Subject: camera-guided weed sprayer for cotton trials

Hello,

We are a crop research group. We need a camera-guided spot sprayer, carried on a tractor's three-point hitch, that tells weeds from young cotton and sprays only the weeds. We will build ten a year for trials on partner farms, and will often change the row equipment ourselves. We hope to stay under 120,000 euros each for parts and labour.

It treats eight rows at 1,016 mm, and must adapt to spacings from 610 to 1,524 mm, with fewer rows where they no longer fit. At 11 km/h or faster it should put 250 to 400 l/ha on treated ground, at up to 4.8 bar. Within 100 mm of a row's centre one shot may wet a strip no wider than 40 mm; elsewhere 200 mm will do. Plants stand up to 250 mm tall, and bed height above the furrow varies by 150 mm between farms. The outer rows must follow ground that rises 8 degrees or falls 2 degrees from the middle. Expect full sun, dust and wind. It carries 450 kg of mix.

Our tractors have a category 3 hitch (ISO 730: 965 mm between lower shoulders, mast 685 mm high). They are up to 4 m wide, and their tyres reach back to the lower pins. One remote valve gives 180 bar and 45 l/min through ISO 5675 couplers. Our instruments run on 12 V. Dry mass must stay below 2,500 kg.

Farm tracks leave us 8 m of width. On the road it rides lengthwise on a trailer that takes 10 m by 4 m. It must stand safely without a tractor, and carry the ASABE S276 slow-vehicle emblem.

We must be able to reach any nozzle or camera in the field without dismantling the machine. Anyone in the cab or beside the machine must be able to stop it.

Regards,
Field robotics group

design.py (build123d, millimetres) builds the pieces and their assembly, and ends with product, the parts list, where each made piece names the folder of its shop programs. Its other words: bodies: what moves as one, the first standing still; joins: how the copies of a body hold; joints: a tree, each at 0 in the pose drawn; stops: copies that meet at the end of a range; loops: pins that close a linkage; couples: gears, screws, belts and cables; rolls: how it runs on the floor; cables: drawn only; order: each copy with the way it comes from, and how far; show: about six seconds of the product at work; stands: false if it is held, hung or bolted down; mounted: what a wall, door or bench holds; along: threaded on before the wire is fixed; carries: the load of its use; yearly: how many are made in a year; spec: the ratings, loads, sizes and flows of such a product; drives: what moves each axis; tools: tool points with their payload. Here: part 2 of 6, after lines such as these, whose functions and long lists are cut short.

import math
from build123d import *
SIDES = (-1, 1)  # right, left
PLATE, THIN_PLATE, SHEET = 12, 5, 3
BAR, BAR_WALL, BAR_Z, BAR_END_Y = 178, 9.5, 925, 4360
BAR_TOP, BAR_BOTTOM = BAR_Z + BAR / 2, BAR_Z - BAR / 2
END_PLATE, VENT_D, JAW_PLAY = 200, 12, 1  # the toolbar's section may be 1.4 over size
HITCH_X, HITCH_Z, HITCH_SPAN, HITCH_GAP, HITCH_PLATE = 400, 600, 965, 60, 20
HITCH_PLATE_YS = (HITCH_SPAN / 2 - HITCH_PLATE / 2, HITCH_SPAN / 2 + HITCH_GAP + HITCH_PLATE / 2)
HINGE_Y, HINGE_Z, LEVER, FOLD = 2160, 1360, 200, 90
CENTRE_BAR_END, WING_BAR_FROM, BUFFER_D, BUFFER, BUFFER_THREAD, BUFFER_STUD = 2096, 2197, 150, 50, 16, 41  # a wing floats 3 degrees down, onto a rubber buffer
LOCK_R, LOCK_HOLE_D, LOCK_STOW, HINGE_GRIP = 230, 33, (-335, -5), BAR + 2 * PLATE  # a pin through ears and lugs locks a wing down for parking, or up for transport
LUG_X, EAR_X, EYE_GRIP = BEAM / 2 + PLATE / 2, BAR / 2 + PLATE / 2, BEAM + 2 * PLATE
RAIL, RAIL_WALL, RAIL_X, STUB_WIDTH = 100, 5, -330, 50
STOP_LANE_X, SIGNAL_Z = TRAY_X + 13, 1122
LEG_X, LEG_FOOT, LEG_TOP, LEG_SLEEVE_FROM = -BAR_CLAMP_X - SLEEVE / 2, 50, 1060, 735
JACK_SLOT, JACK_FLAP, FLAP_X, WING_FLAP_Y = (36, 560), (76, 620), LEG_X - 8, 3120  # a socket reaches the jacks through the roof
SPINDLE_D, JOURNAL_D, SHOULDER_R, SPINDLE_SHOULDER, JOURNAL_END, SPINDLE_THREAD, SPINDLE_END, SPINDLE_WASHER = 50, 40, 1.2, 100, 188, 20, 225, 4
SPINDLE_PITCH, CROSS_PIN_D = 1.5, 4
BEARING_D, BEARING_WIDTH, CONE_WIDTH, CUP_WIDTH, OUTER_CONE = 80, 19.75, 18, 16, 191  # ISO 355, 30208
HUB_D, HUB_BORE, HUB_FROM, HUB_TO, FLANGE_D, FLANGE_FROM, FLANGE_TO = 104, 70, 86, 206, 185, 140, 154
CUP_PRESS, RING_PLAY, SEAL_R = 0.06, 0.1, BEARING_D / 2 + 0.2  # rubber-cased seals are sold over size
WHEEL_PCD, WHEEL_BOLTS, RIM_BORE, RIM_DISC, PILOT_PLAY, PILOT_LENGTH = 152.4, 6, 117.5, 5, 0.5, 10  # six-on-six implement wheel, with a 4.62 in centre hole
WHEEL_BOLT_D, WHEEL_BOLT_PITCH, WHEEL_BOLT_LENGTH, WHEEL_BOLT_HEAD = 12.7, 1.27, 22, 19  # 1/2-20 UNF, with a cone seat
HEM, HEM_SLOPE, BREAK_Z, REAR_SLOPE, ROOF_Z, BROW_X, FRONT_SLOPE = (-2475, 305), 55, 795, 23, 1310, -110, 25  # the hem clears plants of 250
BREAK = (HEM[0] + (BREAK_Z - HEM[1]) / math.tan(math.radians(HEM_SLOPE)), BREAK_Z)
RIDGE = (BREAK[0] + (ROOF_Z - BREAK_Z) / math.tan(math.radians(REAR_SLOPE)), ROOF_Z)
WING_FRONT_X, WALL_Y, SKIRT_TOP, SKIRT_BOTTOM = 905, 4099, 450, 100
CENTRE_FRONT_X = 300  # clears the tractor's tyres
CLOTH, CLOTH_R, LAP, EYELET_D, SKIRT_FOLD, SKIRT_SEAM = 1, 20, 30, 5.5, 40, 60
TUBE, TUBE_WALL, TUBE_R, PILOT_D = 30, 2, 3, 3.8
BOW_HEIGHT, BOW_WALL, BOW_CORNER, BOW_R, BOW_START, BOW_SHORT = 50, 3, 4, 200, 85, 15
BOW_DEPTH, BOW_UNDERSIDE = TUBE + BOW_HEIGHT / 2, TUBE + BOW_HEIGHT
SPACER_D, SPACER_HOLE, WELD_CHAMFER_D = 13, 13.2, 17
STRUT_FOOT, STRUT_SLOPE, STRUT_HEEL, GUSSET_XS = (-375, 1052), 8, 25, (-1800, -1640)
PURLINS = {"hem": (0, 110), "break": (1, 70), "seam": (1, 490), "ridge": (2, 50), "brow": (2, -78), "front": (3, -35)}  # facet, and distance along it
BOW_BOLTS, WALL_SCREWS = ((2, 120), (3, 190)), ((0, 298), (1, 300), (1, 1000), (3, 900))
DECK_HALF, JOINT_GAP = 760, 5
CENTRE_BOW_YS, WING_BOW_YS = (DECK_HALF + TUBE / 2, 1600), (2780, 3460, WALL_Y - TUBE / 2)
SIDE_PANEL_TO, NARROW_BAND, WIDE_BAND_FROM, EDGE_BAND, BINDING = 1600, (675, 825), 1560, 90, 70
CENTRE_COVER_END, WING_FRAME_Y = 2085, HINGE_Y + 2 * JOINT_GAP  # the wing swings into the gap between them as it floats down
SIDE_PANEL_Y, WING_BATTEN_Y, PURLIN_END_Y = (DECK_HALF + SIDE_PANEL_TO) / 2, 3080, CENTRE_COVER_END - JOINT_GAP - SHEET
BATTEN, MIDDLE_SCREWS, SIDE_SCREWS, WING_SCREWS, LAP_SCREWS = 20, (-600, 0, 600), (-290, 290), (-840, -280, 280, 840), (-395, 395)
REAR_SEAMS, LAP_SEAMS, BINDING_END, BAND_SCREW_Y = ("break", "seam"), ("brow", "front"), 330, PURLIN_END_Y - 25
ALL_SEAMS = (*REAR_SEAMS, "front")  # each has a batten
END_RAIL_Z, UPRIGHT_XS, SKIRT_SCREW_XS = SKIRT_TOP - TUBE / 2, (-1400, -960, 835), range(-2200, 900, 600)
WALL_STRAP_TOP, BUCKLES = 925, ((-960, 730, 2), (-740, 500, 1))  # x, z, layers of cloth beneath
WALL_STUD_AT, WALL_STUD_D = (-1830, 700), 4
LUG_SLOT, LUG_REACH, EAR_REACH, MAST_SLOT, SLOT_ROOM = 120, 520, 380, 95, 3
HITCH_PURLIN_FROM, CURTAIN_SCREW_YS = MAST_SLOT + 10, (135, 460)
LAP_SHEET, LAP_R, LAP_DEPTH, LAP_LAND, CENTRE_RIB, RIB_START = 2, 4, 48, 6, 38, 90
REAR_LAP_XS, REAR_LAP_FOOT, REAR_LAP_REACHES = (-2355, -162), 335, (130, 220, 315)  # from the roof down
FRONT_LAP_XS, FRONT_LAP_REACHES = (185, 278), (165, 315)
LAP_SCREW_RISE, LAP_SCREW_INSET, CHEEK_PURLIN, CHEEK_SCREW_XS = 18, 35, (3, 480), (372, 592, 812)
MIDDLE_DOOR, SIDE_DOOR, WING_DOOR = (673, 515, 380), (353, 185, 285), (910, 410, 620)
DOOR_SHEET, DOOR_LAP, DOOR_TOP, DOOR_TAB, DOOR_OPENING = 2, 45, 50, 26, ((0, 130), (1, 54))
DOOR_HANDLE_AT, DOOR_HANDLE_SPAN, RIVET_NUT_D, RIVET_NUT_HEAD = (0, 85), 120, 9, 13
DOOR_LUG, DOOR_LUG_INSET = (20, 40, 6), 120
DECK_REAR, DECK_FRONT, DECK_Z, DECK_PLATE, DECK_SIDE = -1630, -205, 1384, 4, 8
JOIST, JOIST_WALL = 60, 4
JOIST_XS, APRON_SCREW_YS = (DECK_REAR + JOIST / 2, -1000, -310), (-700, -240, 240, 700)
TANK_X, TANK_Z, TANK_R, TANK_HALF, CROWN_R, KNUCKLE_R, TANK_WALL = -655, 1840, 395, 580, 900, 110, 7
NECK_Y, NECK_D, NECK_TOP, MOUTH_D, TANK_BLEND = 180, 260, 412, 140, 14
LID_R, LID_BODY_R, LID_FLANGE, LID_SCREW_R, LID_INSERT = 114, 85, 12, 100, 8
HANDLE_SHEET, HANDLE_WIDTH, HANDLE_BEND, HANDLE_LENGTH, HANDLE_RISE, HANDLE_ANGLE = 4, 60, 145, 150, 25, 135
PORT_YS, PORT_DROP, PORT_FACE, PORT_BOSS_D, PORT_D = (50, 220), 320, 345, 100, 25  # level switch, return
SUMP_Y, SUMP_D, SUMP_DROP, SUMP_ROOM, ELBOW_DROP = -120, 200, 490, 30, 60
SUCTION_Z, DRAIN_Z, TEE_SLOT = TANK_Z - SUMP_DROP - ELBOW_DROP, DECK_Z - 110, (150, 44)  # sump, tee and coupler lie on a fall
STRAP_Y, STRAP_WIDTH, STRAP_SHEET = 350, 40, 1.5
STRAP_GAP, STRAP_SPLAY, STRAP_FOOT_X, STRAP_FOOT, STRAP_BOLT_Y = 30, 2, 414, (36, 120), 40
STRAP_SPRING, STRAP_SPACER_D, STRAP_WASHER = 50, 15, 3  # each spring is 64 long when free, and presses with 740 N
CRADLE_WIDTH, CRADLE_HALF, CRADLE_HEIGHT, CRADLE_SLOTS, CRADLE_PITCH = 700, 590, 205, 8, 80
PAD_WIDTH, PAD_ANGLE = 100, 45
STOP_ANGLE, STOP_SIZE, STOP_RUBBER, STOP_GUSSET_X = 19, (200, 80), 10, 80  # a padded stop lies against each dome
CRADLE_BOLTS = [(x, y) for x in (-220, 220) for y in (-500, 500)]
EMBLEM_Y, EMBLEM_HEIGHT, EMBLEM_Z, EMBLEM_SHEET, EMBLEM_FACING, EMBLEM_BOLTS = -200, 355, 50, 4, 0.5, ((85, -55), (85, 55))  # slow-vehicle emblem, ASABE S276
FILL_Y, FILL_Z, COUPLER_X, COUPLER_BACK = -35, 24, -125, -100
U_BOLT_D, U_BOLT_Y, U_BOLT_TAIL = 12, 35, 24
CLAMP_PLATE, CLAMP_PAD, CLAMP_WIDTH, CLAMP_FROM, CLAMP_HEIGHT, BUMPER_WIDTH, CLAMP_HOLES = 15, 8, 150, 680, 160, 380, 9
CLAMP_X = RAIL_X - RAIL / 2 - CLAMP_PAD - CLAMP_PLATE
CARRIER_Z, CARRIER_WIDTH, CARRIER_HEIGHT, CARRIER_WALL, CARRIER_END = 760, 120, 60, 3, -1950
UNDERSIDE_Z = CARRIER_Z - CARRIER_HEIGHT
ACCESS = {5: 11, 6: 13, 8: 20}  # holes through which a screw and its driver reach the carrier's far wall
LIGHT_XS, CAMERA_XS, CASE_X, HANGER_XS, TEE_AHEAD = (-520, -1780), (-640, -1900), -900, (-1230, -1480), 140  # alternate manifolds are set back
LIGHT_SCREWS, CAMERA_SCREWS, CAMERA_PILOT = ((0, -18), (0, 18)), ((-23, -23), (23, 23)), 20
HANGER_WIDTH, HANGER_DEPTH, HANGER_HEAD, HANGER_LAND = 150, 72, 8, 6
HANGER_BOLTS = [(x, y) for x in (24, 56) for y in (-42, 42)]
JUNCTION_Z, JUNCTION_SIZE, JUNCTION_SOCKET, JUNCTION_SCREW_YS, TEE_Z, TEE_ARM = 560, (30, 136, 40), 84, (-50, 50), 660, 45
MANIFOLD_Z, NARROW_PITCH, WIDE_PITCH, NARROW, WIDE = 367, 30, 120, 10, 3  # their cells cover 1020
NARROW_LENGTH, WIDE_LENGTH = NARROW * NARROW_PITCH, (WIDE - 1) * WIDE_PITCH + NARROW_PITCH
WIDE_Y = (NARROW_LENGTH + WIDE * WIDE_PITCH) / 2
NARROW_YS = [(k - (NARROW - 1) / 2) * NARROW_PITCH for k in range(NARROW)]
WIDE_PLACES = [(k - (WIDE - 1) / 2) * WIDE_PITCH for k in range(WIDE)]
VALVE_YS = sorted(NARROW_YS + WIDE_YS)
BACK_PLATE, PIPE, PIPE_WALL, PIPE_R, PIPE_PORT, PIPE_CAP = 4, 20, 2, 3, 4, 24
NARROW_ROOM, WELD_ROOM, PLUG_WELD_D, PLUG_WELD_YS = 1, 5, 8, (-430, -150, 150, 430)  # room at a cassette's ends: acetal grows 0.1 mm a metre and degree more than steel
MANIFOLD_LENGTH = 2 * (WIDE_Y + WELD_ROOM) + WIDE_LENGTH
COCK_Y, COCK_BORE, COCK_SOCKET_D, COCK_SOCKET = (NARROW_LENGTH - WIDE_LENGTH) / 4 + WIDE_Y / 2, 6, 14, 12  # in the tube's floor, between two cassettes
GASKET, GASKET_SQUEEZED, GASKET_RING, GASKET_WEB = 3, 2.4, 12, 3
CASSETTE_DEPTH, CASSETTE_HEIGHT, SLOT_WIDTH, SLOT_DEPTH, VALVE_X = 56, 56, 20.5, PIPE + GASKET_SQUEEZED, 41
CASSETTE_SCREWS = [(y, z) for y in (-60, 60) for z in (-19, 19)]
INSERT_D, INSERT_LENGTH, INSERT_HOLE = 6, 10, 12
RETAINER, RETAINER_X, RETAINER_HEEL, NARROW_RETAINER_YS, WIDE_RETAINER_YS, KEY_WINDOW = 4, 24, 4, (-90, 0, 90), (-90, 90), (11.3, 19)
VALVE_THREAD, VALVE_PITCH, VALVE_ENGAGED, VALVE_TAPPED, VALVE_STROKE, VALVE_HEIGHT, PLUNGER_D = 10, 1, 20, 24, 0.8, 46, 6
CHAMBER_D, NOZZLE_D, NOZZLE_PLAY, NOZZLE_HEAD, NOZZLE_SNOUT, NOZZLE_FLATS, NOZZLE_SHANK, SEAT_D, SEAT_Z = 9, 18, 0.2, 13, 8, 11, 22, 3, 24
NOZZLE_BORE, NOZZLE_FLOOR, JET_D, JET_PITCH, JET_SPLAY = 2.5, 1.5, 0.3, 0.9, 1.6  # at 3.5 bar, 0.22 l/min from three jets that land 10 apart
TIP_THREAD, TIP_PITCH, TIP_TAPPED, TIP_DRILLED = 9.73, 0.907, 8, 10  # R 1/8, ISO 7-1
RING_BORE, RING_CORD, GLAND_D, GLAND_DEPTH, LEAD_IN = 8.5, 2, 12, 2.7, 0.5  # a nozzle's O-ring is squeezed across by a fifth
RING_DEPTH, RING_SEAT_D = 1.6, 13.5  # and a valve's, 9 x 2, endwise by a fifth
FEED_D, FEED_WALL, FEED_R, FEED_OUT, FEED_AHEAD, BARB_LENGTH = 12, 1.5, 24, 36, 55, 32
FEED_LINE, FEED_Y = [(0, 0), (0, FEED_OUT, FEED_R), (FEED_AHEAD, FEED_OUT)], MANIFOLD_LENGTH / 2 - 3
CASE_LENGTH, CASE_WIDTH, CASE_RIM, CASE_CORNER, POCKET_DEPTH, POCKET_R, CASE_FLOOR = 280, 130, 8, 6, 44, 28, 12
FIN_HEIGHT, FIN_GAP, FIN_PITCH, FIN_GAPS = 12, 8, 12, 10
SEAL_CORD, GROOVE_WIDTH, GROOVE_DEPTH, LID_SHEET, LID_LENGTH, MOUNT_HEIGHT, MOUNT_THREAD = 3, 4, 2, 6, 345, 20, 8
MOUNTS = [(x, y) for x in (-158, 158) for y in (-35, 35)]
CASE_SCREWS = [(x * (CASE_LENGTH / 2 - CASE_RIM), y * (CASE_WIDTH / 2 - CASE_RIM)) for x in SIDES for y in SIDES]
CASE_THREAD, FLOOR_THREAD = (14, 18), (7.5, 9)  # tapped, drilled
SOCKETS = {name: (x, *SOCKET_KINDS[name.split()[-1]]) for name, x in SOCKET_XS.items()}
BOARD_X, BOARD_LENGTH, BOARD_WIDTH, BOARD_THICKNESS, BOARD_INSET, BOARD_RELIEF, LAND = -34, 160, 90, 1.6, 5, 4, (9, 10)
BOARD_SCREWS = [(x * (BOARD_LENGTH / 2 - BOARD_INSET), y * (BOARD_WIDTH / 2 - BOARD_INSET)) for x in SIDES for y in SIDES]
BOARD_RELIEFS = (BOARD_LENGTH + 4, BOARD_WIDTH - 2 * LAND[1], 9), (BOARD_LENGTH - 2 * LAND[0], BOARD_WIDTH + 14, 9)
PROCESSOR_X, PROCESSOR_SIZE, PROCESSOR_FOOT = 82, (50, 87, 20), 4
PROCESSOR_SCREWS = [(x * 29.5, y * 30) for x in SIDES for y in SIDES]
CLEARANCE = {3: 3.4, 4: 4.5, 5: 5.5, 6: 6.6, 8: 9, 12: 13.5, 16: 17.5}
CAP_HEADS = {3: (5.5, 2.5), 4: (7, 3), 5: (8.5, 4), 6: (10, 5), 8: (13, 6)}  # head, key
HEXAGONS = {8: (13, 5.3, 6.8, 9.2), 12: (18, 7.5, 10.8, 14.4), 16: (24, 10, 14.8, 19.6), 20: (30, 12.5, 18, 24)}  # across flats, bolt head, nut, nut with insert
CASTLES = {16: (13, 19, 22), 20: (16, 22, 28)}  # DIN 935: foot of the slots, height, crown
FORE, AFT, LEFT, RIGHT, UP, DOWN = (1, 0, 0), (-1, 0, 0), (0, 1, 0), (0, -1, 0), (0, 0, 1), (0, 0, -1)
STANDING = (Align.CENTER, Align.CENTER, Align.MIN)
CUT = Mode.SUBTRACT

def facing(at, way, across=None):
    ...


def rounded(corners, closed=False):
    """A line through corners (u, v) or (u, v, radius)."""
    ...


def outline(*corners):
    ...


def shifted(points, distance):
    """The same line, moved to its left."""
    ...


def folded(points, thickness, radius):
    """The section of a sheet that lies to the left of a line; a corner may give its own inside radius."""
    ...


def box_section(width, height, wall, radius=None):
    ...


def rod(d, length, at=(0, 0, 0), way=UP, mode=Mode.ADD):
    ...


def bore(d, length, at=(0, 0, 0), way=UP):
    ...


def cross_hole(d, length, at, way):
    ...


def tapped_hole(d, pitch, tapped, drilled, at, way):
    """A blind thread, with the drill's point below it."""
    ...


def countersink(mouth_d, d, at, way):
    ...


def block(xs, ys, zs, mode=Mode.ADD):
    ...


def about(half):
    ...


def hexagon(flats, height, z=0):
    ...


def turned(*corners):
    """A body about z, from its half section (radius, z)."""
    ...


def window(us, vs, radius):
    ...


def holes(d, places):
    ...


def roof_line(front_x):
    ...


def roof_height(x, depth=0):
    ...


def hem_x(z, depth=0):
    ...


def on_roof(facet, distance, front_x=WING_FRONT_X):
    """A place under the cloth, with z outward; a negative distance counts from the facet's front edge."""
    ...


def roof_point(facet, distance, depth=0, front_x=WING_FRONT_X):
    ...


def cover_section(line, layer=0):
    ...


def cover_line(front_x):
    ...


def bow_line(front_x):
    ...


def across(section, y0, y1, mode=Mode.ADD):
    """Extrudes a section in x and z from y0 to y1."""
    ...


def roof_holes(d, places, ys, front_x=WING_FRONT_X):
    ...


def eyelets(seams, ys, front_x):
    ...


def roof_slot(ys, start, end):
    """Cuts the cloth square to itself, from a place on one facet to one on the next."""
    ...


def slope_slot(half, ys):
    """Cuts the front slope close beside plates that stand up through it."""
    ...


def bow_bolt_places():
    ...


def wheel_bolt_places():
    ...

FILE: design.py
def make_hub():
    seat, waist, barrel, flange, pilot = (BEARING_D - CUP_PRESS) / 2, HUB_BORE / 2, HUB_D / 2, FLANGE_D / 2, (RIM_BORE - PILOT_PLAY) / 2
    inner, outer, step = SPINDLE_SHOULDER + BEARING_WIDTH, OUTER_CONE - BEARING_WIDTH, FLANGE_TO + PILOT_LENGTH
    with BuildPart() as hub:
        turned((seat + 1, HUB_FROM), (barrel - 1, HUB_FROM), (barrel, HUB_FROM + 1), (barrel, FLANGE_FROM), (flange, FLANGE_FROM), (flange, FLANGE_TO),
               (pilot, FLANGE_TO), (pilot, step - 2), (pilot - 2, step), (barrel, step), (barrel, HUB_TO - 2), (barrel - 2, HUB_TO), (seat + 1, HUB_TO), (seat, HUB_TO - 1),
               (seat, outer), (waist, outer), (waist, inner), (seat, inner), (seat, HUB_FROM + 1))
        for x, y in wheel_bolt_places():
            bore(WHEEL_BOLT_D, FLANGE_TO - FLANGE_FROM, (x, y, FLANGE_FROM))
    return hub.part


# Hood frames

def bow(front_x, pilots=()):
    path = Plane.XZ * rounded(bow_line(front_x))
    with BuildPart() as tube:
        sweep(Plane(path @ 0, x_dir=LEFT, z_dir=path % 0) * box_section(TUBE, BOW_HEIGHT, BOW_WALL, BOW_CORNER), path)
        for d, places in ((SPACER_HOLE, BOW_BOLTS), (PILOT_D, pilots)):
            for place in places:
                x, z = roof_point(*place, BOW_DEPTH)
                cross_hole(d, 2 * TUBE, (x, 0, z), LEFT)
        with Locations(*[facing((x, s * TUBE / 2, z), (0, -s, 0)) for x, z in bow_bolt_places() for s in SIDES]):
            Cone(WELD_CHAMFER_D / 2, SPACER_HOLE / 2, (WELD_CHAMFER_D - SPACER_HOLE) / 2, align=STANDING, mode=CUT)
    return tube.part


def make_centre_bow():
    return bow(CENTRE_FRONT_X)


def make_wing_bow():
    return bow(WING_FRONT_X, WALL_SCREWS)


def make_bow_spacer():
    """Welded through a bow and dressed flush, so that its bolt can't crush the tube"""
    with BuildPart() as spacer:
        Cylinder(SPACER_D / 2, TUBE)
        Cylinder(CLEARANCE[8] / 2, TUBE, mode=CUT)
    return spacer.part


def on_strut():
    return Pos(STRUT_FOOT[0], 0, STRUT_FOOT[1]) * Rot(0, -STRUT_SLOPE, 0)


def strut_length():
    """From its bolt to where its upper edge meets the bow."""
    edge = (on_roof(1, 0).inverse() * on_strut() * Pos(0, 0, TUBE / 2)).position
    return (-BOW_UNDERSIDE - edge.Z) / math.sin(math.radians(REAR_SLOPE - STRUT_SLOPE))


def make_bow_strut():
    """Props a bow's rear slope from the foot of its bracket, so that the two work as a truss"""
    with BuildPart() as strut:
        extrude(Plane.YZ.offset(STRUT_HEEL) * box_section(TUBE, TUBE, TUBE_WALL, TUBE_R), strut_length() + STRUT_HEEL, dir=AFT)
        cross_hole(SPACER_HOLE, 2 * TUBE, (0, 0, 0), LEFT)
        for s in SIDES:
            countersink(SPACER_HOLE + TUBE_WALL, SPACER_HOLE, (0, s * TUBE / 2, 0), (0, -s, 0))
    return strut.part


def make_strut_gusset():
    tip = (on_strut() * Pos(-strut_length(), 0, 7 - TUBE / 2)).position
    foot = tip.Z + (GUSSET_XS[1] - tip.X) * math.tan(math.radians(STRUT_SLOPE))
    with BuildPart() as gusset:
        with BuildSketch(Plane.XZ):
            add(outline(*[(x, roof_height(x, BOW_DEPTH - 10), 6) for x in GUSSET_XS], (GUSSET_XS[1], foot, 6), (tip.X, tip.Z, 20), (GUSSET_XS[0], roof_height(GUSSET_XS[0], BOW_UNDERSIDE - 7), 6)))
        extrude(amount=SHEET / 2, both=True)
    return gusset.part


def purlin(y0, y1, pilot_ys, latch_ys=()):
    with BuildPart() as tube:
        across(box_section(TUBE, TUBE, TUBE_WALL, TUBE_R), y0, y1)
        for d, ys in ((PILOT_D, pilot_ys), (RIVET_NUT_D, latch_ys)):
            for y in ys:
                bore(d, TUBE_WALL, (0, y, TUBE / 2), DOWN)
    return tube.part


def make_long_purlin():
    return purlin(*about(PURLIN_END_Y), [*MIDDLE_SCREWS, *about(BAND_SCREW_Y), *[s * SIDE_PANEL_Y + y for s in SIDES for y in SIDE_SCREWS]])


def make_long_sill():
    return purlin(*about(PURLIN_END_Y), about(BAND_SCREW_Y), [*about(MIDDLE_DOOR[2]), *[s * SIDE_PANEL_Y + y for s in SIDES for y in about(SIDE_DOOR[2])]])


def side_purlin(start, *more_ys):
    return purlin(start - SIDE_PANEL_Y, PURLIN_END_Y - SIDE_PANEL_Y, (*SIDE_SCREWS, *LAP_SCREWS, *[y - SIDE_PANEL_Y for y in (BAND_SCREW_Y, *more_ys)]))


def make_short_purlin():
    return side_purlin(DECK_HALF + 2)


def make_hitch_purlin():
    """Runs on under the hitch curtain, up to the mast."""
    return side_purlin(HITCH_PURLIN_FROM, *CURTAIN_SCREW_YS)


def make_cheek_purlin():
    return purlin(WING_FRAME_Y - WING_BATTEN_Y, WING_BOW_YS[0] + TUBE / 2 - WING_BATTEN_Y, ())


def make_wing_purlin():
    return purlin(WING_FRAME_Y - WING_BATTEN_Y, WALL_Y - WING_BATTEN_Y, WING_SCREWS)


def make_wing_sill():
    return purlin(WING_FRAME_Y - WING_BATTEN_Y, WALL_Y - WING_BATTEN_Y, (), about(WING_DOOR[2]))


def make_end_rail():
    start = hem_x(END_RAIL_Z, BOW_UNDERSIDE)
    with BuildPart() as rail:
        extrude(Plane.YZ.offset(start - TUBE) * box_section(TUBE, TUBE, TUBE_WALL, TUBE_R), WING_FRONT_X - TUBE / 2 - start + TUBE, dir=FORE)
        split(bisect_by=Plane((start, 0, 0), z_dir=Vector(FORE).rotate(Axis.Y, 90 - HEM_SLOPE)))
        for x in SKIRT_SCREW_XS:
            cross_hole(PILOT_D, TUBE, (x, 0, 0), LEFT)
    return rail.part


def upright_height(x, depth=BOW_UNDERSIDE):
    return roof_height(x, depth) - SKIRT_TOP


def upright(x, slope, depth=BOW_UNDERSIDE):
    with BuildPart() as tube:
        extrude(box_section(TUBE, TUBE, TUBE_WALL, TUBE_R), upright_height(x, depth) + TUBE)
        split(bisect_by=Plane((0, 0, upright_height(x, depth)), z_dir=Vector(DOWN).rotate(Axis.Y, -slope)))
    return tube.part


def make_rear_upright():
    return upright(UPRIGHT_XS[0], REAR_SLOPE)


def make_middle_upright():
    return upright(UPRIGHT_XS[1], REAR_SLOPE)


def make_front_upright():
    return upright(UPRIGHT_XS[2], -FRONT_SLOPE)


def cheek_upright_x():
    return roof_point(*CHEEK_PURLIN, TUBE)[0]


def make_cheek_upright():
    return upright(cheek_upright_x(), -FRONT_SLOPE, TUBE)


def rib(depth):
    """Caps the purlins at a hinge, and carries the cloth's edge"""
    line = [roof_point(0, RIB_START), BREAK, RIDGE, (REAR_LAP_XS[1], ROOF_Z)]
    low = shifted(line, -depth)[::-1]
    with BuildPart() as strip:
        with BuildSketch(Plane.XZ):
            add(outline(line[0], *[(*p, CLOTH_R) for p in line[1:-1]], line[-1], low[0], *[(*p, LAP_R + LAP_SHEET) for p in low[1:-1]], low[-1]))
        extrude(amount=SHEET / 2, both=True)
    return strip.part


def make_centre_rib():
    return rib(CENTRE_RIB)


def make_wing_rib():
    return rib(LAP_DEPTH)


def lap_screw_ys(reach):
    """From the middle of a lap's foot."""
    return about(reach / 2 - LAP_SCREW_INSET)


def lap(lines, reaches, x, foot, side):
    """Each line is the underside of one step of its width; a skirt is screwed to its foot."""
    with BuildPart() as sheet:
        for line, reach in zip(lines, reaches):
            across(folded(line, LAP_SHEET, LAP_R), WING_FRAME_Y - reach, WING_FRAME_Y + LAP_LAND)
        for y in lap_screw_ys(reaches[-1]):
            cross_hole(PILOT_D, 3 * LAP_SHEET, (x, WING_FRAME_Y - reaches[-1] / 2 + y, foot + LAP_SCREW_RISE), FORE)
        if side < 0:
            mirror(about=Plane.XZ, mode=Mode.REPLACE)
    return sheet.part


def rear_lap(side):
    depth, (x, end) = LAP_DEPTH + LAP_SHEET, REAR_LAP_XS
    line = [(x, REAR_LAP_FOOT), (x, roof_height(x, depth)), *shifted(roof_line(WING_FRONT_X), -depth)[1:3], (end, ROOF_Z - depth)]
    return lap([line, *[[*line[:facet + 2], roof_point(facet, -40, depth)] for facet in (1, 0)]], REAR_LAP_REACHES, x, REAR_LAP_FOOT, side)


def front_lap(side):
    x = FRONT_LAP_XS[1]
    line = [*[(u, roof_height(u, LAP_DEPTH + LAP_SHEET)) for u in FRONT_LAP_XS], (x, SKIRT_TOP)]
    return lap([line, [(x, line[1][1] - 60), line[-1]]], FRONT_LAP_REACHES, x, SKIRT_TOP, side)


def make_left_rear_lap():
    return rear_lap(1)


def make_right_rear_lap():
    return rear_lap(-1)


def make_left_front_lap():
    return front_lap(1)


def make_right_front_lap():
    return front_lap(-1)


def make_wing_cheek():
    """Closes the wing where it stands ahead of the centre section. It is welded to two purlins, its upright and the front lap"""
    start, back, front = FRONT_LAP_XS[0], FRONT_LAP_XS[1] + LAP_SHEET, WING_FRONT_X - 2 * CLOTH
    with BuildPart() as cheek:
        with BuildSketch(Plane.XZ):
            add(outline((start, roof_height(start)), (front, roof_height(front), CLOTH_R), (front, SKIRT_TOP), (back, SKIRT_TOP),
                        (back, roof_height(back, LAP_DEPTH), LAP_R + LAP_SHEET), (start, roof_height(start, LAP_DEPTH))))
            holes(PILOT_D, [(x, SKIRT_TOP + LAP_SCREW_RISE) for x in CHEEK_SCREW_XS])
        extrude(amount=LAP_SHEET / 2, both=True)
    return cheek.part


def batten(screw_ys, overhang=55, hole_d=EYELET_D):
    with BuildPart() as strip:
        Box(BATTEN, screw_ys[-1] - screw_ys[0] + 2 * overhang, SHEET, align=STANDING)
        for y in screw_ys:
            bore(hole_d, SHEET, (0, y - (screw_ys[0] + screw_ys[-1]) / 2, 0))
    return strip.part


def make_middle_batten():
    return batten(MIDDLE_SCREWS)


def make_side_batten():
    return batten(SIDE_SCREWS)


def make_wing_batten():
    return batten(WING_SCREWS)


def make_skirt_batten():
    return batten(SKIRT_SCREW_XS, 90)


def make_apron_batten():
    return batten(APRON_SCREW_YS, hole_d=CLEARANCE[4])


# Rear doors: each hangs on two lugs of the break purlin, and two thumb screws hold it to the sill. It lifts off for work on nozzles, drain cocks and cameras.

def handle_screw_ys(handle_y):
    return [y + v for y in about(handle_y) for v in about(DOOR_HANDLE_SPAN / 2)]


def door(half, handle_y, latch_y):
    line = [roof_point(0, 0, -CLOTH), shifted([HEM, BREAK, RIDGE], CLOTH)[1], roof_point(1, DOOR_TOP, -CLOTH), roof_point(1, DOOR_TOP, DOOR_TAB)]
    with BuildPart() as panel:
        across(folded(line, DOOR_SHEET, DOOR_SHEET), *about(half))
        with Locations(*[on_roof(1, DOOR_TOP) * Pos(0, y, 0) for y in about(half)]):
            Box(6 * DOOR_SHEET, 2 * (DOOR_LAP + 5), 4 * DOOR_TAB, mode=CUT)  # the tab passes through the opening
        with Locations(*[on_roof(1, DOOR_TOP) * Pos(0, y, -TUBE / 2) for y in about(half - DOOR_LUG_INSET)]):
            Box(4 * DOOR_SHEET, DOOR_LUG[1] + 4, DOOR_LUG[2] + 1, mode=CUT)
        roof_holes(8, [PURLINS["hem"]], about(latch_y))
        roof_holes(CLEARANCE[5], [DOOR_HANDLE_AT], handle_screw_ys(handle_y))
    return panel.part


def make_door_lug():
    with BuildPart() as lug:
        Box(*DOOR_LUG, align=(Align.MAX, Align.CENTER, Align.CENTER))
    return lug.part


def make_middle_door():
    return door(*MIDDLE_DOOR)


def make_side_door():
    return door(*SIDE_DOOR)


def make_wing_door():
    return door(*WING_DOOR)


# Hood cloth: polyurethane-coated polyester, its folds creased hot. It lies taut, without the wrinkles of use

def doorway(middle, half, handle_y, latch_y):
    """The opening, and room for the rivet nuts and for the heads of the handles' screws."""
    roof_slot([middle + y for y in about(half - DOOR_LAP)], *DOOR_OPENING)
    roof_holes(RIVET_NUT_HEAD + 1, [PURLINS["hem"]], [middle + y for y in about(latch_y)])
    roof_holes(20, [DOOR_HANDLE_AT], [middle + y for y in handle_screw_ys(handle_y)])


def jack_slot(y):
    with Locations((LEG_X + 1, y, ROOF_Z)):
        Box(*JACK_SLOT, 8 * CLOTH, mode=CUT)


def make_jack_flap():
    """Is sewn on along its rear edge, and hook-and-loop tape shuts it"""
    with BuildPart() as flap:
        Box(*JACK_FLAP, CLOTH, align=STANDING)
    return flap.part


def make_middle_panel():
    with BuildPart() as panel:
        across(cover_section([HEM, BREAK, (DECK_REAR - 3, roof_height(DECK_REAR - 3))]), *about(DECK_HALF - 1))
        doorway(0, *MIDDLE_DOOR)
        eyelets(REAR_SEAMS, MIDDLE_SCREWS, CENTRE_FRONT_X)
    return panel.part


def make_side_panel():
    with BuildPart() as panel:
        across(cover_section(cover_line(CENTRE_FRONT_X)), *about(SIDE_PANEL_TO - SIDE_PANEL_Y))
        doorway(0, *SIDE_DOOR)
        eyelets(ALL_SEAMS, SIDE_SCREWS, CENTRE_FRONT_X)
        eyelets(LAP_SEAMS, LAP_SCREWS, CENTRE_FRONT_X)
        jack_slot(0)
    return panel.part


def wing_panel(side):
    with BuildPart() as panel:
        across(cover_section(cover_line(WING_FRONT_X)), HINGE_Y + JOINT_GAP, WALL_Y + CLOTH)
        roof_slot((HINGE_Y, HINGE_Y + 75), (2, -15), (3, (LUG_SLOT - BROW_X) / math.cos(math.radians(FRONT_SLOPE))))  # round the hinge pin
        slope_slot(EYE_GRIP / 2, (HINGE_Y, HINGE_Y + LUG_REACH + SLOT_ROOM))
        jack_slot(WING_FLAP_Y)
        doorway(WING_BATTEN_Y, *WING_DOOR)
        eyelets(ALL_SEAMS, [WING_BATTEN_Y + y for y in WING_SCREWS], WING_FRONT_X)
        if side < 0:
            mirror(about=Plane.XZ, mode=Mode.REPLACE)
    return panel.part


def make_left_wing_panel():
    return wing_panel(1)


def make_right_wing_panel():
    return wing_panel(-1)


def wide_band(side):
    """Carries the centre cover on to a wing's hinge, where it is screwed to every purlin, and where the wing's blue lap runs in under it."""
    with BuildPart() as band:
        across(cover_section(cover_line(CENTRE_FRONT_X), 1), WIDE_BAND_FROM, CENTRE_COVER_END)
        slope_slot(HINGE_GRIP / 2, (HINGE_Y - EAR_REACH - SLOT_ROOM, HINGE_Y))
        eyelets(LAP_SEAMS, [SIDE_PANEL_Y + LAP_SCREWS[1]], CENTRE_FRONT_X)
        eyelets(PURLINS, [BAND_SCREW_Y], CENTRE_FRONT_X)
        if side < 0:
            mirror(about=Plane.XZ, mode=Mode.REPLACE)
    return band.part


def make_left_wide_band():
    return wide_band(1)


def make_right_wide_band():
    return wide_band(-1)


def narrow_band(side):
    with BuildPart() as band:
        across(cover_section([HEM, BREAK, RIDGE, (DECK_FRONT, ROOF_Z)], 1), *NARROW_BAND)
        with Locations(on_roof(1, (DECK_REAR - 6 - BREAK[0]) / math.cos(math.radians(REAR_SLOPE)))):
            Box(2000, DECK_HALF + 1, 1400, align=(Align.MIN, Align.MIN, Align.CENTER), mode=CUT)  # beside the deck
        if side < 0:
            mirror(about=Plane.XZ, mode=Mode.REPLACE)
    return band.part


def make_left_narrow_band():
    return narrow_band(1)


def make_right_narrow_band():
    return narrow_band(-1)


def make_edge_band():
    with BuildPart() as band:
        across(cover_section(cover_line(WING_FRONT_X), 1), *about(EDGE_BAND / 2))
    return band.part


def make_hitch_curtain():
    lap_y = SIDE_PANEL_Y + LAP_SCREWS[0]
    with BuildPart() as curtain:
        across(cover_section([(DECK_FRONT + 2, ROOF_Z), *cover_line(CENTRE_FRONT_X)[3:]], 1), *about(lap_y + 15))
        roof_slot(about(MAST_SLOT), (2, -150), (3, 380))
        for s in SIDES:
            block((CENTRE_FRONT_X, HITCH_X), (s * (HITCH_PLATE_YS[0] - 20), s * (HITCH_PLATE_YS[1] + 20)), (HITCH_Z - 85, HITCH_Z + 195), CUT)
        eyelets(LAP_SEAMS, [s * y for s in SIDES for y in (*CURTAIN_SCREW_YS, lap_y)], CENTRE_FRONT_X)
    return curtain.part


def rear_skirt(width):
    corner = roof_point(0, SKIRT_FOLD)
    with BuildPart() as skirt:
        across(folded([roof_point(0, SKIRT_SEAM + LAP / 2), corner, (corner[0], SKIRT_BOTTOM)], CLOTH, 12), *about(width / 2))
    return skirt.part


def make_centre_rear_skirt():
    return rear_skirt(2 * CENTRE_COVER_END)


def make_wing_rear_skirt():
    return rear_skirt(WALL_Y - 1 - HINGE_Y - JOINT_GAP)


def front_skirt(width):
    with BuildPart() as skirt:
        block((-CLOTH, 0), about(width / 2), (0, SKIRT_TOP + LAP - SKIRT_BOTTOM))
    return skirt.part


def make_wing_front_skirt():
    return front_skirt(WALL_Y - 1 - HINGE_Y - JOINT_GAP)


def make_hem_tape():
    """Lies between a wide band and the skirt that is sewn to it"""
    with BuildPart() as tape:
        Box(LAP, CENTRE_COVER_END - SIDE_PANEL_TO - 2 * JOINT_GAP, CLOTH, align=STANDING)
    return tape.part


def make_side_front_skirt():
    return front_skirt(CENTRE_COVER_END - DECK_HALF)


def make_hitch_skirt():
    return front_skirt(2 * (DECK_HALF - 1))


def screwed_skirt(width, foot, screw_ys):
    """Hangs from the foot of a lap or a cheek"""
    with BuildPart() as skirt:
        block((-CLOTH, 0), about(width / 2), (SKIRT_BOTTOM, foot + 2 * LAP_SCREW_RISE))
        for y in screw_ys:
            bore(EYELET_D, CLOTH, (0, y, foot + LAP_SCREW_RISE), AFT)
    return skirt.part


def make_rear_lap_skirt():
    return screwed_skirt(REAR_LAP_REACHES[-1], REAR_LAP_FOOT, lap_screw_ys(REAR_LAP_REACHES[-1]))


def make_front_lap_skirt():
    return screwed_skirt(FRONT_LAP_REACHES[-1], SKIRT_TOP, lap_screw_ys(FRONT_LAP_REACHES[-1]))


def make_cheek_skirt():
    middle = CHEEK_SCREW_XS[1]
    return screwed_skirt(2 * (WING_FRONT_X - 3 * CLOTH - middle), SKIRT_TOP, [x - middle for x in CHEEK_SCREW_XS])


def wall_holes():
    holes(EYELET_D, [roof_point(*place, BOW_DEPTH) for place in WALL_SCREWS])
    holes(CLEARANCE[8], bow_bolt_places())


def make_end_wall():
    bottom = SKIRT_TOP - TUBE
    with BuildPart() as wall:
        with BuildSketch(Plane.XZ):
            add(outline((hem_x(bottom), bottom), *[(*p, CLOTH_R) for p in roof_line(WING_FRONT_X)[1:]], (WING_FRONT_X, bottom)))
            window(about(END_PLATE / 2 + 2), (BAR_Z - END_PLATE / 2 - 2, BAR_Z + END_PLATE / 2 + 2), 12)
            wall_holes()
            holes(8, [(STOP_LANE_X, SIGNAL_Z)])  # the stop button's cable
            holes(WALL_STUD_D, [WALL_STUD_AT])
            holes(EYELET_D, [(x, END_RAIL_Z) for x in SKIRT_SCREW_XS])
        extrude(amount=CLOTH / 2, both=True)
    return wall.part


def make_wall_binding():
    corners, low, end = roof_line(WING_FRONT_X)[1:-1], SKIRT_TOP + 1, BINDING_END
    with BuildPart() as binding:
        with BuildSketch(Plane.XZ):
            add(outline((hem_x(low), low), *[(*p, CLOTH_R) for p in corners], (end, roof_height(end)), (end, roof_height(end, BINDING)),
                        *[(*p, CLOTH_R) for p in shifted(roof_line(WING_FRONT_X), -BINDING)[-2:0:-1]], (hem_x(low, BINDING), low)))
            wall_holes()
        extrude(amount=CLOTH / 2, both=True)
    return binding.part


def make_end_skirt():
    with BuildPart() as skirt:
        with BuildSketch(Plane.XZ):
            add(outline((hem_x(SKIRT_TOP), SKIRT_TOP), (WING_FRONT_X, SKIRT_TOP), (WING_FRONT_X, SKIRT_BOTTOM), (roof_point(0, SKIRT_FOLD)[0], SKIRT_BOTTOM), HEM))
            holes(EYELET_D, [(x, END_RAIL_Z) for x in SKIRT_SCREW_XS])
        extrude(amount=CLOTH / 2, both=True)
    return skirt.part


def make_wall_strap():
    with BuildPart() as strap:
        Box(25, CLOTH, WALL_STRAP_TOP - SKIRT_TOP - 2, align=STANDING)
    return strap.part


def make_deck_apron():
    joist_z = DECK_Z - DECK_PLATE - JOIST / 2
    with BuildPart() as apron:
        with BuildSketch(Plane.YZ):
            add(outline((-DECK_HALF, DECK_Z - 2), (DECK_HALF, DECK_Z - 2), (DECK_HALF, BAR_TOP), (-DECK_HALF, BAR_TOP)))
            holes(EYELET_D, [(y, joist_z) for y in APRON_SCREW_YS])
            holes(44, [(FILL_Y, DRAIN_Z)])  # the coupler's hose
        extrude(amount=CLOTH, dir=AFT)
    return apron.part


# Tank

def tank_body(inset):
    """The tank's outside, or with an inset the room in it."""
    with BuildPart() as body:
        with BuildSketch() as half:
            Rectangle(TANK_R - inset, 2 * TANK_HALF, align=(Align.MIN, Align.CENTER))
            for s in SIDES:
                with Locations((0, s * (TANK_HALF - CROWN_R))):
                    Circle(CROWN_R - inset, mode=Mode.INTERSECT)
            fillet(half.vertices().group_by(Axis.X)[-1], KNUCKLE_R - inset)
        revolve(axis=Axis.Y)
        for d, length, at, way in [(NECK_D, NECK_TOP, (0, NECK_Y, 0), UP), (SUMP_D, SUMP_DROP, (0, SUMP_Y, 0), DOWN),
                                   *[(PORT_BOSS_D, PORT_FACE, (0, y, -PORT_DROP), AFT) for y in PORT_YS]]:
            rod(d - 2 * inset, length - inset, at, way)
            fillet(body.edges(Select.LAST).filter_by(GeomType.BSPLINE), TANK_BLEND / 2 + inset)
        fillet(body.faces().filter_by(GeomType.PLANE).edges(), TANK_BLEND - inset)
    return body.part

def lid_screw_places():
    return [tuple(Vector(LID_SCREW_R, 0).rotate(Axis.Z, 45 + 90 * k))[:2] for k in range(4)]


def make_tank():
    with BuildPart() as tank:
        add(tank_body(0))
        add(tank_body(TANK_WALL), mode=CUT)
        bore(MOUTH_D, 2 * TANK_WALL, (0, NECK_Y, NECK_TOP), DOWN)
        for y in PORT_YS:
            bore(PORT_D, 2 * TANK_WALL, (-PORT_FACE, y, -PORT_DROP), FORE)
        bore(PORT_D, 2 * TANK_WALL, (0, SUMP_Y, -SUMP_DROP))
    return tank.part


def make_tank_strap():
    """Ends above the deck; a foot is welded to each end, and a spring on either side keeps the strap tight as the tank creeps and shrinks."""
    drop, apex = TANK_Z - DECK_Z - STRAP_GAP, TANK_R / math.sin(math.radians(STRAP_SPLAY))
    reach = (apex + drop) * math.tan(math.radians(STRAP_SPLAY))
    with BuildPart() as strap:
        across(folded([(-reach, -drop), (0, apex), (reach, -drop)], STRAP_SHEET, TANK_R), *about(STRAP_WIDTH / 2))
    return strap.part


def make_strap_foot():
    with BuildPart() as foot:
        with BuildSketch():
            RectangleRounded(*STRAP_FOOT, 6)
            holes(STRAP_SPACER_D + 1, [(0, y) for y in about(STRAP_BOLT_Y)])
        extrude(amount=-THIN_PLATE)
    return foot.part


def make_strap_spacer():
    """A strap's bolt is drawn down solid on it; foot and spring slide on it."""
    return make_ring(STRAP_SPACER_D, CLEARANCE[8], STRAP_GAP + STRAP_SPRING)


def make_cradle():
    wall = CRADLE_HALF + SHEET
    with BuildPart() as cradle:
        extrude(Plane.YZ * folded([(-wall, CRADLE_HEIGHT), (-wall, 0), (wall, 0), (wall, CRADLE_HEIGHT)], SHEET, SHEET), CRADLE_WIDTH / 2, both=True)
        with BuildSketch(Plane.XZ):
            with Locations((0, CRADLE_HEIGHT / 2)), GridLocations(CRADLE_PITCH, 0, CRADLE_SLOTS, 1):
                SlotOverall(CRADLE_HEIGHT - 55, 28, rotation=90)
        extrude(amount=wall, both=True, mode=CUT)
        with BuildSketch():
            RectangleRounded(CRADLE_WIDTH - 160, 2 * STRAP_Y - 160, 60)
            with Locations(*CRADLE_BOLTS):
                Circle(CLEARANCE[8] / 2)
        extrude(amount=SHEET, mode=CUT)
    return cradle.part


def make_saddle():
    """Stands on the cradle's floor; its origin is the tank's axis."""
    floor, seat = DECK_Z + SHEET - TANK_Z, TANK_R + SHEET
    horn = Vector(0, -seat).rotate(Axis.Z, PAD_ANGLE - 3)
    with BuildPart() as saddle:
        with BuildSketch(Plane.XZ):
            add(outline((-horn.X - 60, floor), (horn.X + 60, floor), (horn.X + 20, horn.Y, 5), (-horn.X - 20, horn.Y, 5)))
            Circle(seat, mode=CUT)
        extrude(amount=THIN_PLATE / 2, both=True)
    return saddle.part


def make_saddle_pad():
    seat, angle = TANK_R + SHEET, math.radians(PAD_ANGLE)
    corner, leg = -seat / math.cos(angle), seat * math.tan(angle) + 20
    tip = (leg * math.cos(angle), corner + leg * math.sin(angle))
    with BuildPart() as pad:
        across(folded([(-tip[0], tip[1]), (0, corner), tip], SHEET, TANK_R), *about(PAD_WIDTH / 2))
    return pad.part


def on_dome(height, along=0):
    """A place at the left stop, from the tank's middle, with z away from the dome."""
    return Pos(0, TANK_HALF - CROWN_R, 0) * Rot(-90 - STOP_ANGLE, 0, 0) * Pos(0, along, CROWN_R + height)


def stop_sheet(thickness):
    with BuildPart() as plate:
        with BuildSketch():
            RectangleRounded(*STOP_SIZE, 10)
        extrude(amount=thickness)
    return plate.part


def make_stop_pad():
    """Takes up the tank's growth in the sun."""
    return stop_sheet(STOP_RUBBER)


def make_stop_plate():
    return stop_sheet(THIN_PLATE)


def make_stop_gusset():
    """Carries a stop, from the saddle to the cradle's end wall; its origin is the tank's middle."""
    floor, start, beam = DECK_Z + SHEET - TANK_Z, STRAP_Y + THIN_PLATE / 2, -TANK_R - 15
    top, bottom = (on_dome(STOP_RUBBER + THIN_PLATE, along).position for along in about(STOP_SIZE[1] / 2))
    with BuildPart() as gusset:
        with BuildSketch(Plane.YZ):
            add(outline((start, floor), (CRADLE_HALF, floor, 12), (CRADLE_HALF, top.Z), (top.Y, top.Z), (bottom.Y - (bottom.Z - beam) * math.tan(math.radians(STOP_ANGLE)), beam, 50), (start, beam)))
        extrude(amount=THIN_PLATE / 2, both=True)
    return gusset.part


def make_lid_handle():
    """A ring that is screwed to the lid, with a tab to turn it by."""
    tip = Vector(HANDLE_BEND, 0) + Vector(HANDLE_LENGTH, 0).rotate(Axis.Z, HANDLE_RISE)
    with BuildPart() as handle:
        across(folded([(0, 0), (HANDLE_BEND, 0), (tip.X, tip.Y)], HANDLE_SHEET, 2 * HANDLE_SHEET), *about(HANDLE_WIDTH / 2))
        rod(2 * LID_R, HANDLE_SHEET)
        bore(2 * LID_BODY_R + 2, HANDLE_SHEET)
        with PolarLocations(LID_SCREW_R, 4):
            Cylinder(CLEARANCE[4] / 2, HANDLE_SHEET, align=STANDING, mode=CUT)
    return handle.part


def emblem_outline():
    half, rise = EMBLEM_HEIGHT / math.sqrt(3), EMBLEM_HEIGHT + 45
    return outline((-half - 26, EMBLEM_Z, 25), (half + 26, EMBLEM_Z, 25), (0, EMBLEM_Z + rise, 45))


def make_emblem_facing():
    """Is glued to the triangle's rear face"""
    with BuildPart() as sheet:
        with BuildSketch(Plane.YZ):
            add(emblem_outline())
        extrude(amount=EMBLEM_FACING)
    return sheet.part


def make_warning_triangle():
    stem = 80
    with BuildPart() as emblem:
        across(folded([(0, EMBLEM_Z), (0, 0), (105, 0)], EMBLEM_SHEET, 2 * EMBLEM_SHEET), *about(stem))
        with BuildSketch(Plane.YZ):
            add(emblem_outline())
        extrude(amount=EMBLEM_SHEET)
        for x, y in EMBLEM_BOLTS:
            bore(CLEARANCE[8], EMBLEM_SHEET, (x, y, 0))
    return emblem.part


# Row unit

def u_bolt_places():
    return [(y, z) for y in about(U_BOLT_Y) for z in about((RAIL + U_BOLT_D) / 2)]


def make_clamp_plate():
    """Its holes let a row stand up to 105 beside its U-bolts, over a stub or a hinge. Its wide head meets the next row's before the light bars can touch."""
    low, high = CLAMP_FROM - BAR_Z, CLAMP_HEIGHT / 2
    half = [(CLAMP_WIDTH / 2, low, 8), (CLAMP_WIDTH / 2, -high - 25, 20), (BUMPER_WIDTH / 2, -high, 8), (BUMPER_WIDTH / 2, high, 8)]
    with BuildPart() as plate:
        with BuildSketch(Plane.YZ):
            add(outline(*half, *[(-y, z, r) for y, z, r in half[::-1]]))
            with GridLocations(U_BOLT_Y, RAIL + U_BOLT_D, CLAMP_HOLES, 2):
                Circle(CLEARANCE[U_BOLT_D] / 2, mode=CUT)
        extrude(amount=CLAMP_PLATE)
    return plate.part


def make_clamp_pad():
    """Goes with the U-bolts, and keeps the plate off the next rail where it reaches across a hinge."""
    with BuildPart() as pad:
        with BuildSketch(Plane.YZ):
            RectangleRounded(2 * U_BOLT_Y + 32, CLAMP_HEIGHT - 16, 8)
            holes(CLEARANCE[U_BOLT_D], u_bolt_places())
        extrude(amount=CLAMP_PAD)
    return pad.part


def carrier_screws(hanger_xs):
    """The M5 screws that go down through the carrier's floor, into cameras, lights and hose tee."""
    return [*[(x + u, v) for xs, places in ((CAMERA_XS, CAMERA_SCREWS), (LIGHT_XS, LIGHT_SCREWS)) for x in xs for u, v in places], *[(x + TEE_AHEAD, 0) for x in hanger_xs]]


def make_row_carrier():
    """A closed tube, so that the manifold can't sway; it has holes for both places of the manifold."""
    floor, roof = ((UNDERSIDE_Z - CARRIER_Z, UP), (0, DOWN))
    screws = [(5, carrier_screws(HANGER_XS), floor, roof), (8, [(x + u, v) for x in HANGER_XS for u, v in HANGER_BOLTS], floor, roof), (6, [(CASE_X + x, y) for x, y in MOUNTS], roof, floor)]
    with BuildPart() as carrier:
        extrude(Plane.YZ.offset(CARRIER_END) * Pos(0, -CARRIER_HEIGHT / 2) * box_section(CARRIER_WIDTH, CARRIER_HEIGHT, CARRIER_WALL), CLAMP_X - CARRIER_END, dir=FORE)
        for size, places, seat, opposite in screws:
            for d, (z, way) in ((CLEARANCE[size], seat), (ACCESS[size], opposite)):
                with Locations(*[facing((x, y, z), way) for x, y in places]):
                    Cylinder(d / 2, CARRIER_WALL, align=STANDING, mode=CUT)
        for x in CAMERA_XS:
            bore(CAMERA_PILOT + 0.5, CARRIER_WALL, (x, 0, -CARRIER_HEIGHT))
    return carrier.part


def outer_screws():
    return [(s * WIDE_Y + y, z) for s in SIDES for y, z in CASSETTE_SCREWS]


def retainer_screw_ys():
    return [*NARROW_RETAINER_YS, *[s * WIDE_Y + y for s in SIDES for y in WIDE_RETAINER_YS]]


def make_manifold_hanger():
    half = HANGER_WIDTH / 2
    with BuildPart() as hanger:
        extrude(Pos(0, 0, -30) * folded([(HANGER_DEPTH, half), (0, half), (0, -half), (HANGER_DEPTH, -half)], SHEET, SHEET), UNDERSIDE_Z - HANGER_HEAD - MANIFOLD_Z + 30, dir=UP)
        with BuildSketch(Plane.YZ):
            with Locations(*CASSETTE_SCREWS, *[(y, JUNCTION_Z - MANIFOLD_Z) for y in JUNCTION_SCREW_YS]):
                Circle(CLEARANCE[5] / 2)
            with Locations((0, 100)):
                RectangleRounded(96, 110, 25)
        extrude(amount=SHEET, mode=CUT)
    return hanger.part


def make_hanger_head():
    """Is welded on the hanger, and bolted flat under the carrier."""
    with BuildPart() as head:
        with BuildSketch():
            with Locations((HANGER_DEPTH / 2, 0)):
                RectangleRounded(HANGER_DEPTH + 2 * HANGER_LAND, HANGER_WIDTH + 2 * HANGER_LAND, HANGER_LAND)
            holes(8, HANGER_BOLTS)
        extrude(amount=-HANGER_HEAD)
    return head.part


def make_manifold_plate():
    """The tube is plug-welded to it; it closes the cassettes' slots, and presses the tube onto its gasket."""
    with BuildPart() as plate:
        with BuildSketch(Plane.YZ):
            RectangleRounded(MANIFOLD_LENGTH - 2 * WELD_ROOM, CASSETTE_HEIGHT, 3)
            holes(CLEARANCE[5], CASSETTE_SCREWS + outer_screws())
            holes(PLUG_WELD_D, [(y, 0) for y in PLUG_WELD_YS])
        extrude(amount=BACK_PLATE)
    return plate.part


def make_manifold_tube():
    with BuildPart() as tube:
        across(box_section(PIPE, PIPE, PIPE_WALL, PIPE_R), *about(MANIFOLD_LENGTH / 2))
        for y in VALVE_YS:
            bore(PIPE_PORT, PIPE_WALL, (-PIPE / 2, y, 0), FORE)
        bore(COCK_BORE, PIPE_WALL, (0, COCK_Y, -PIPE / 2))
    return tube.part


def make_tube_cap():
    with BuildPart() as cap:
        with BuildSketch(Plane.XZ):
            RectangleRounded(PIPE_CAP, PIPE_CAP, PIPE_R)
            Circle((FEED_D + 0.2) / 2, mode=CUT)
        extrude(amount=SHEET / 2, both=True)
    return cap.part


def make_feed_tube():
    with BuildPart() as tube:
        with BuildSketch(Plane.XZ):
            Circle(FEED_D / 2)
            Circle(FEED_D / 2 - FEED_WALL, mode=CUT)
        sweep(path=rounded(FEED_LINE))
    return tube.part


def make_manifold_gasket():
    """A ring at each port, on a narrow web, so that the screws squeeze little else."""
    with BuildPart() as gasket:
        with BuildSketch(Plane.YZ):
            Rectangle(VALVE_YS[-1] - VALVE_YS[0], GASKET_WEB)
            with Locations(*[(y, 0) for y in VALVE_YS]):
                Circle(GASKET_RING / 2)
            holes(PIPE_PORT + 1, [(y, 0) for y in VALVE_YS])
        extrude(amount=GASKET)
    return gasket.part


def cassette(length, valve_ys, retainer_ys):
    """Its slot takes the tube; at each port a valve is screwed in from above and a nozzle is pushed in from below. Both faces are milled, as they set the valves' stroke."""
    top = CASSETTE_HEIGHT / 2
    with BuildPart() as body:
        block((-CASSETTE_DEPTH, 0), about(length / 2), about(top))
        block((-SLOT_DEPTH, 0), about(length / 2), about(SLOT_WIDTH / 2), CUT)
        for y in valve_ys:
            for d, depth in ((VALVE_THREAD, VALVE_TAPPED), (RING_SEAT_D, RING_DEPTH)):
                bore(d, depth, (-VALVE_X, y, top), DOWN)
            for d, depth in ((CHAMBER_D, CASSETTE_HEIGHT), (NOZZLE_D, NOZZLE_HEAD), (GLAND_D, NOZZLE_HEAD + GLAND_DEPTH)):
                bore(d, depth, (-VALVE_X, y, -top))
            countersink(GLAND_D + 2 * LEAD_IN, GLAND_D, (-VALVE_X, y, NOZZLE_HEAD - top), UP)
            bore(PIPE_PORT, VALVE_X, (0, y, 0), AFT)
        for y, z in CASSETTE_SCREWS:
            bore(INSERT_D, INSERT_HOLE, (0, y, z), AFT)
        for y in retainer_ys:
            bore(INSERT_D, INSERT_HOLE, (-RETAINER_X, y, -top))
    return body.part


def make_narrow_cassette():
    return cassette(NARROW_LENGTH - 2 * NARROW_ROOM, NARROW_YS, NARROW_RETAINER_YS)


def make_wide_cassette():
    return cassette(WIDE_LENGTH, WIDE_PLACES, WIDE_RETAINER_YS)


def retainer(length, valve_ys, screw_ys):
    """Holds the nozzles in; each window takes two flats, and so lays the jets or the fan across the row."""
    with BuildPart() as plate:
        with BuildSketch():
            with Locations((-(CASSETTE_DEPTH + RETAINER_HEEL) / 2, 0)):
                RectangleRounded(CASSETTE_DEPTH - RETAINER_HEEL, length, 3)
            with Locations(*[(-VALVE_X, y) for y in valve_ys]):
                RectangleRounded(*KEY_WINDOW, 2, mode=CUT)
            holes(CLEARANCE[5], [(-RETAINER_X, y) for y in screw_ys])
        extrude(amount=-RETAINER)
    return plate.part


def make_narrow_retainer():
    return retainer(NARROW_LENGTH, NARROW_YS, NARROW_RETAINER_YS)


def make_wide_retainer():
    return retainer(WIDE_LENGTH, WIDE_PLACES, WIDE_RETAINER_YS)


def nozzle_profile(bottom):
    """Head, shank and tail. An O-ring sits on the shank, and the tail's narrow crest is the valve's seat: 6.2 bar press the plunger on it with 4.4 N."""
    head, shank = (NOZZLE_D - NOZZLE_PLAY) / 2, (CHAMBER_D - NOZZLE_PLAY) / 2
    return [(head, bottom), (head, NOZZLE_HEAD - LEAD_IN), (head - LEAD_IN, NOZZLE_HEAD), (shank, NOZZLE_HEAD), (shank, NOZZLE_SHANK - 1), (shank - 0.5, NOZZLE_SHANK), (SEAT_D / 2, SEAT_Z)]


def key_flats(depth):
    for s in SIDES:
        block((s * NOZZLE_FLATS / 2, s * NOZZLE_D), about(NOZZLE_D), (-depth, 0), CUT)


def jets():
    """Mouth of each jet, and the way into it."""
    return [((0, k * JET_PITCH, -NOZZLE_SNOUT), tuple(Vector(UP).rotate(Axis.X, k * JET_SPLAY))) for k in (-1, 0, 1)]


def make_narrow_nozzle():
    """Three jets, splayed across the row, share its 30 mm of ground."""
    way, point = NOZZLE_BORE / 2, NOZZLE_FLOOR - NOZZLE_SNOUT
    with BuildPart() as nozzle:
        turned((0, -NOZZLE_SNOUT), *nozzle_profile(-NOZZLE_SNOUT), (way, SEAT_Z), (way, point + way / math.tan(math.radians(59))), (0, point))
        key_flats(NOZZLE_SNOUT)
        for mouth, inward in jets():
            cross_hole(JET_D, 3 * NOZZLE_FLOOR, mouth, inward)
    return nozzle.part


def make_wide_nozzle():
    """Takes a bought flat-fan tip. It turns freely in the cassette, so the tip's own flats set the fan, wherever its thread tightens."""
    with BuildPart() as nozzle:
        turned((NOZZLE_BORE / 2, 0), *nozzle_profile(0), (NOZZLE_BORE / 2, SEAT_Z))
        tapped_hole(TIP_THREAD, TIP_PITCH, TIP_TAPPED, TIP_DRILLED, (0, 0, 0), UP)
    return nozzle.part


def groove_size(grow=0):
    return CASE_LENGTH - CASE_RIM + 2 * grow, CASE_WIDTH - CASE_RIM + 2 * grow, POCKET_R + CASE_RIM / 2 + grow


def floor_screws():
    return [(x + u, v) for x, places in ((BOARD_X, BOARD_SCREWS), (PROCESSOR_X, PROCESSOR_SCREWS)) for u, v in places]


def make_controller_case():
    """Open below, with its fins up; board and processor hang from its floor."""
    root = POCKET_DEPTH + CASE_FLOOR
    with BuildPart() as case:
        with BuildSketch():
            RectangleRounded(CASE_LENGTH, CASE_WIDTH, CASE_CORNER)
        extrude(amount=root + FIN_HEIGHT)
        with BuildSketch():
            RectangleRounded(CASE_LENGTH - 2 * CASE_RIM, CASE_WIDTH - 2 * CASE_RIM, POCKET_R)
        extrude(amount=POCKET_DEPTH, mode=CUT)
        with BuildSketch(Plane.XY.offset(POCKET_DEPTH)), Locations((BOARD_X, 0)):
            for size in BOARD_RELIEFS:  # the board lies only on a land at each screw, where it has no copper
                RectangleRounded(*size)
        extrude(amount=BOARD_RELIEF, mode=CUT)
        with BuildSketch():
            RectangleRounded(*groove_size(GROOVE_WIDTH / 2))
            RectangleRounded(*groove_size(-GROOVE_WIDTH / 2), mode=CUT)
        extrude(amount=GROOVE_DEPTH, mode=CUT)
        with BuildSketch(Plane.XY.offset(root)), GridLocations(0, FIN_PITCH, 1, FIN_GAPS):
            Rectangle(CASE_LENGTH, FIN_GAP)
        extrude(amount=FIN_HEIGHT, mode=CUT)
        for x, y in CASE_SCREWS:
            tapped_hole(6, 1, *CASE_THREAD, (x, y, 0), UP)
        for x, y in floor_screws():
            tapped_hole(3, 0.5, *FLOOR_THREAD, (x, y, POCKET_DEPTH), UP)
        for x, d, _, z in SOCKETS.values():
            bore(d, CASE_RIM, (x, CASE_WIDTH / 2, z), RIGHT)
    return case.part


def make_controller_lid():
    """Four screws of its own squeeze the seal; its ends stand on the rubber mounts."""
    with BuildPart() as lid:
        with BuildSketch():
            RectangleRounded(LID_LENGTH, CASE_WIDTH + 4, CASE_CORNER + 2)
            holes(CLEARANCE[6], CASE_SCREWS + MOUNTS)
        extrude(amount=LID_SHEET)
    return lid.part


def make_valve_driver_board():
    with BuildPart() as board:
        with BuildSketch():
            RectangleRounded(BOARD_LENGTH, BOARD_WIDTH, 3)
            holes(3.2, BOARD_SCREWS)
        extrude(amount=BOARD_THICKNESS)
    return board.part


# Bought parts

def make_cap_screw(d, length):
    head, key = CAP_HEADS[d]
    with BuildPart() as screw:
        rod(head, d)
        rod(d, length, way=DOWN)
        with BuildSketch(Plane.XY.offset(d)):
            RegularPolygon(key / 2, 6, major_radius=False)
        extrude(amount=-0.55 * d, mode=CUT)
    return screw.part


def make_bolt(d, length):
    with BuildPart() as bolt:
        hexagon(*HEXAGONS[d][:2])
        rod(d, length, way=DOWN)
    return bolt.part


def make_nut(d):
    flats, _, steel, whole = HEXAGONS[d]
    with BuildPart() as nut:
        hexagon(flats, steel)
        rod(0.9 * flats, whole)
        bore(d, whole)
    return nut.part


def make_castle_nut(d):
    foot, height, crown = CASTLES[d]
    with BuildPart() as nut:
        hexagon(HEXAGONS[d][0], foot)
        rod(crown, height)
        bore(d, height)
        with Locations(*[Pos(0, 0, foot) * Rot(0, 0, 60 * k) for k in range(3)]):
            Box(CROSS_PIN_D + 0.5, 2 * crown, height, align=STANDING, mode=CUT)
    return nut.part


def make_split_pin():
    """Its legs, which are bent round the nut, are drawn straight and as one"""
    start = CASTLES[SPINDLE_THREAD][2] / 2
    with BuildPart() as pin:
        rod(CROSS_PIN_D - 0.3, 36, (0, start + 1, 0), RIGHT)
        with Locations((0, start + 3.8, 0)):
            Cylinder(3.7, 3)
            Cylinder(1.8, CROSS_PIN_D, mode=CUT)
    return pin.part


def make_spring_pin(d, length):
    """Drawn as it sits in its hole, without its slit"""
    with BuildPart() as pin:
        rod(d, length, (0, -length / 2, 0), LEFT)
        cross_hole(0.6 * d, length, (0, 0, 0), LEFT)
    return pin.part


def make_wing_buffer():
    with BuildPart() as buffer:
        turned((0, BUFFER), (BUFFER_D / 2, BUFFER), (BUFFER_D / 2, 0), (BUFFER_THREAD / 2, 0), (BUFFER_THREAD / 2, -BUFFER_STUD), (0, -BUFFER_STUD))
    return buffer.part
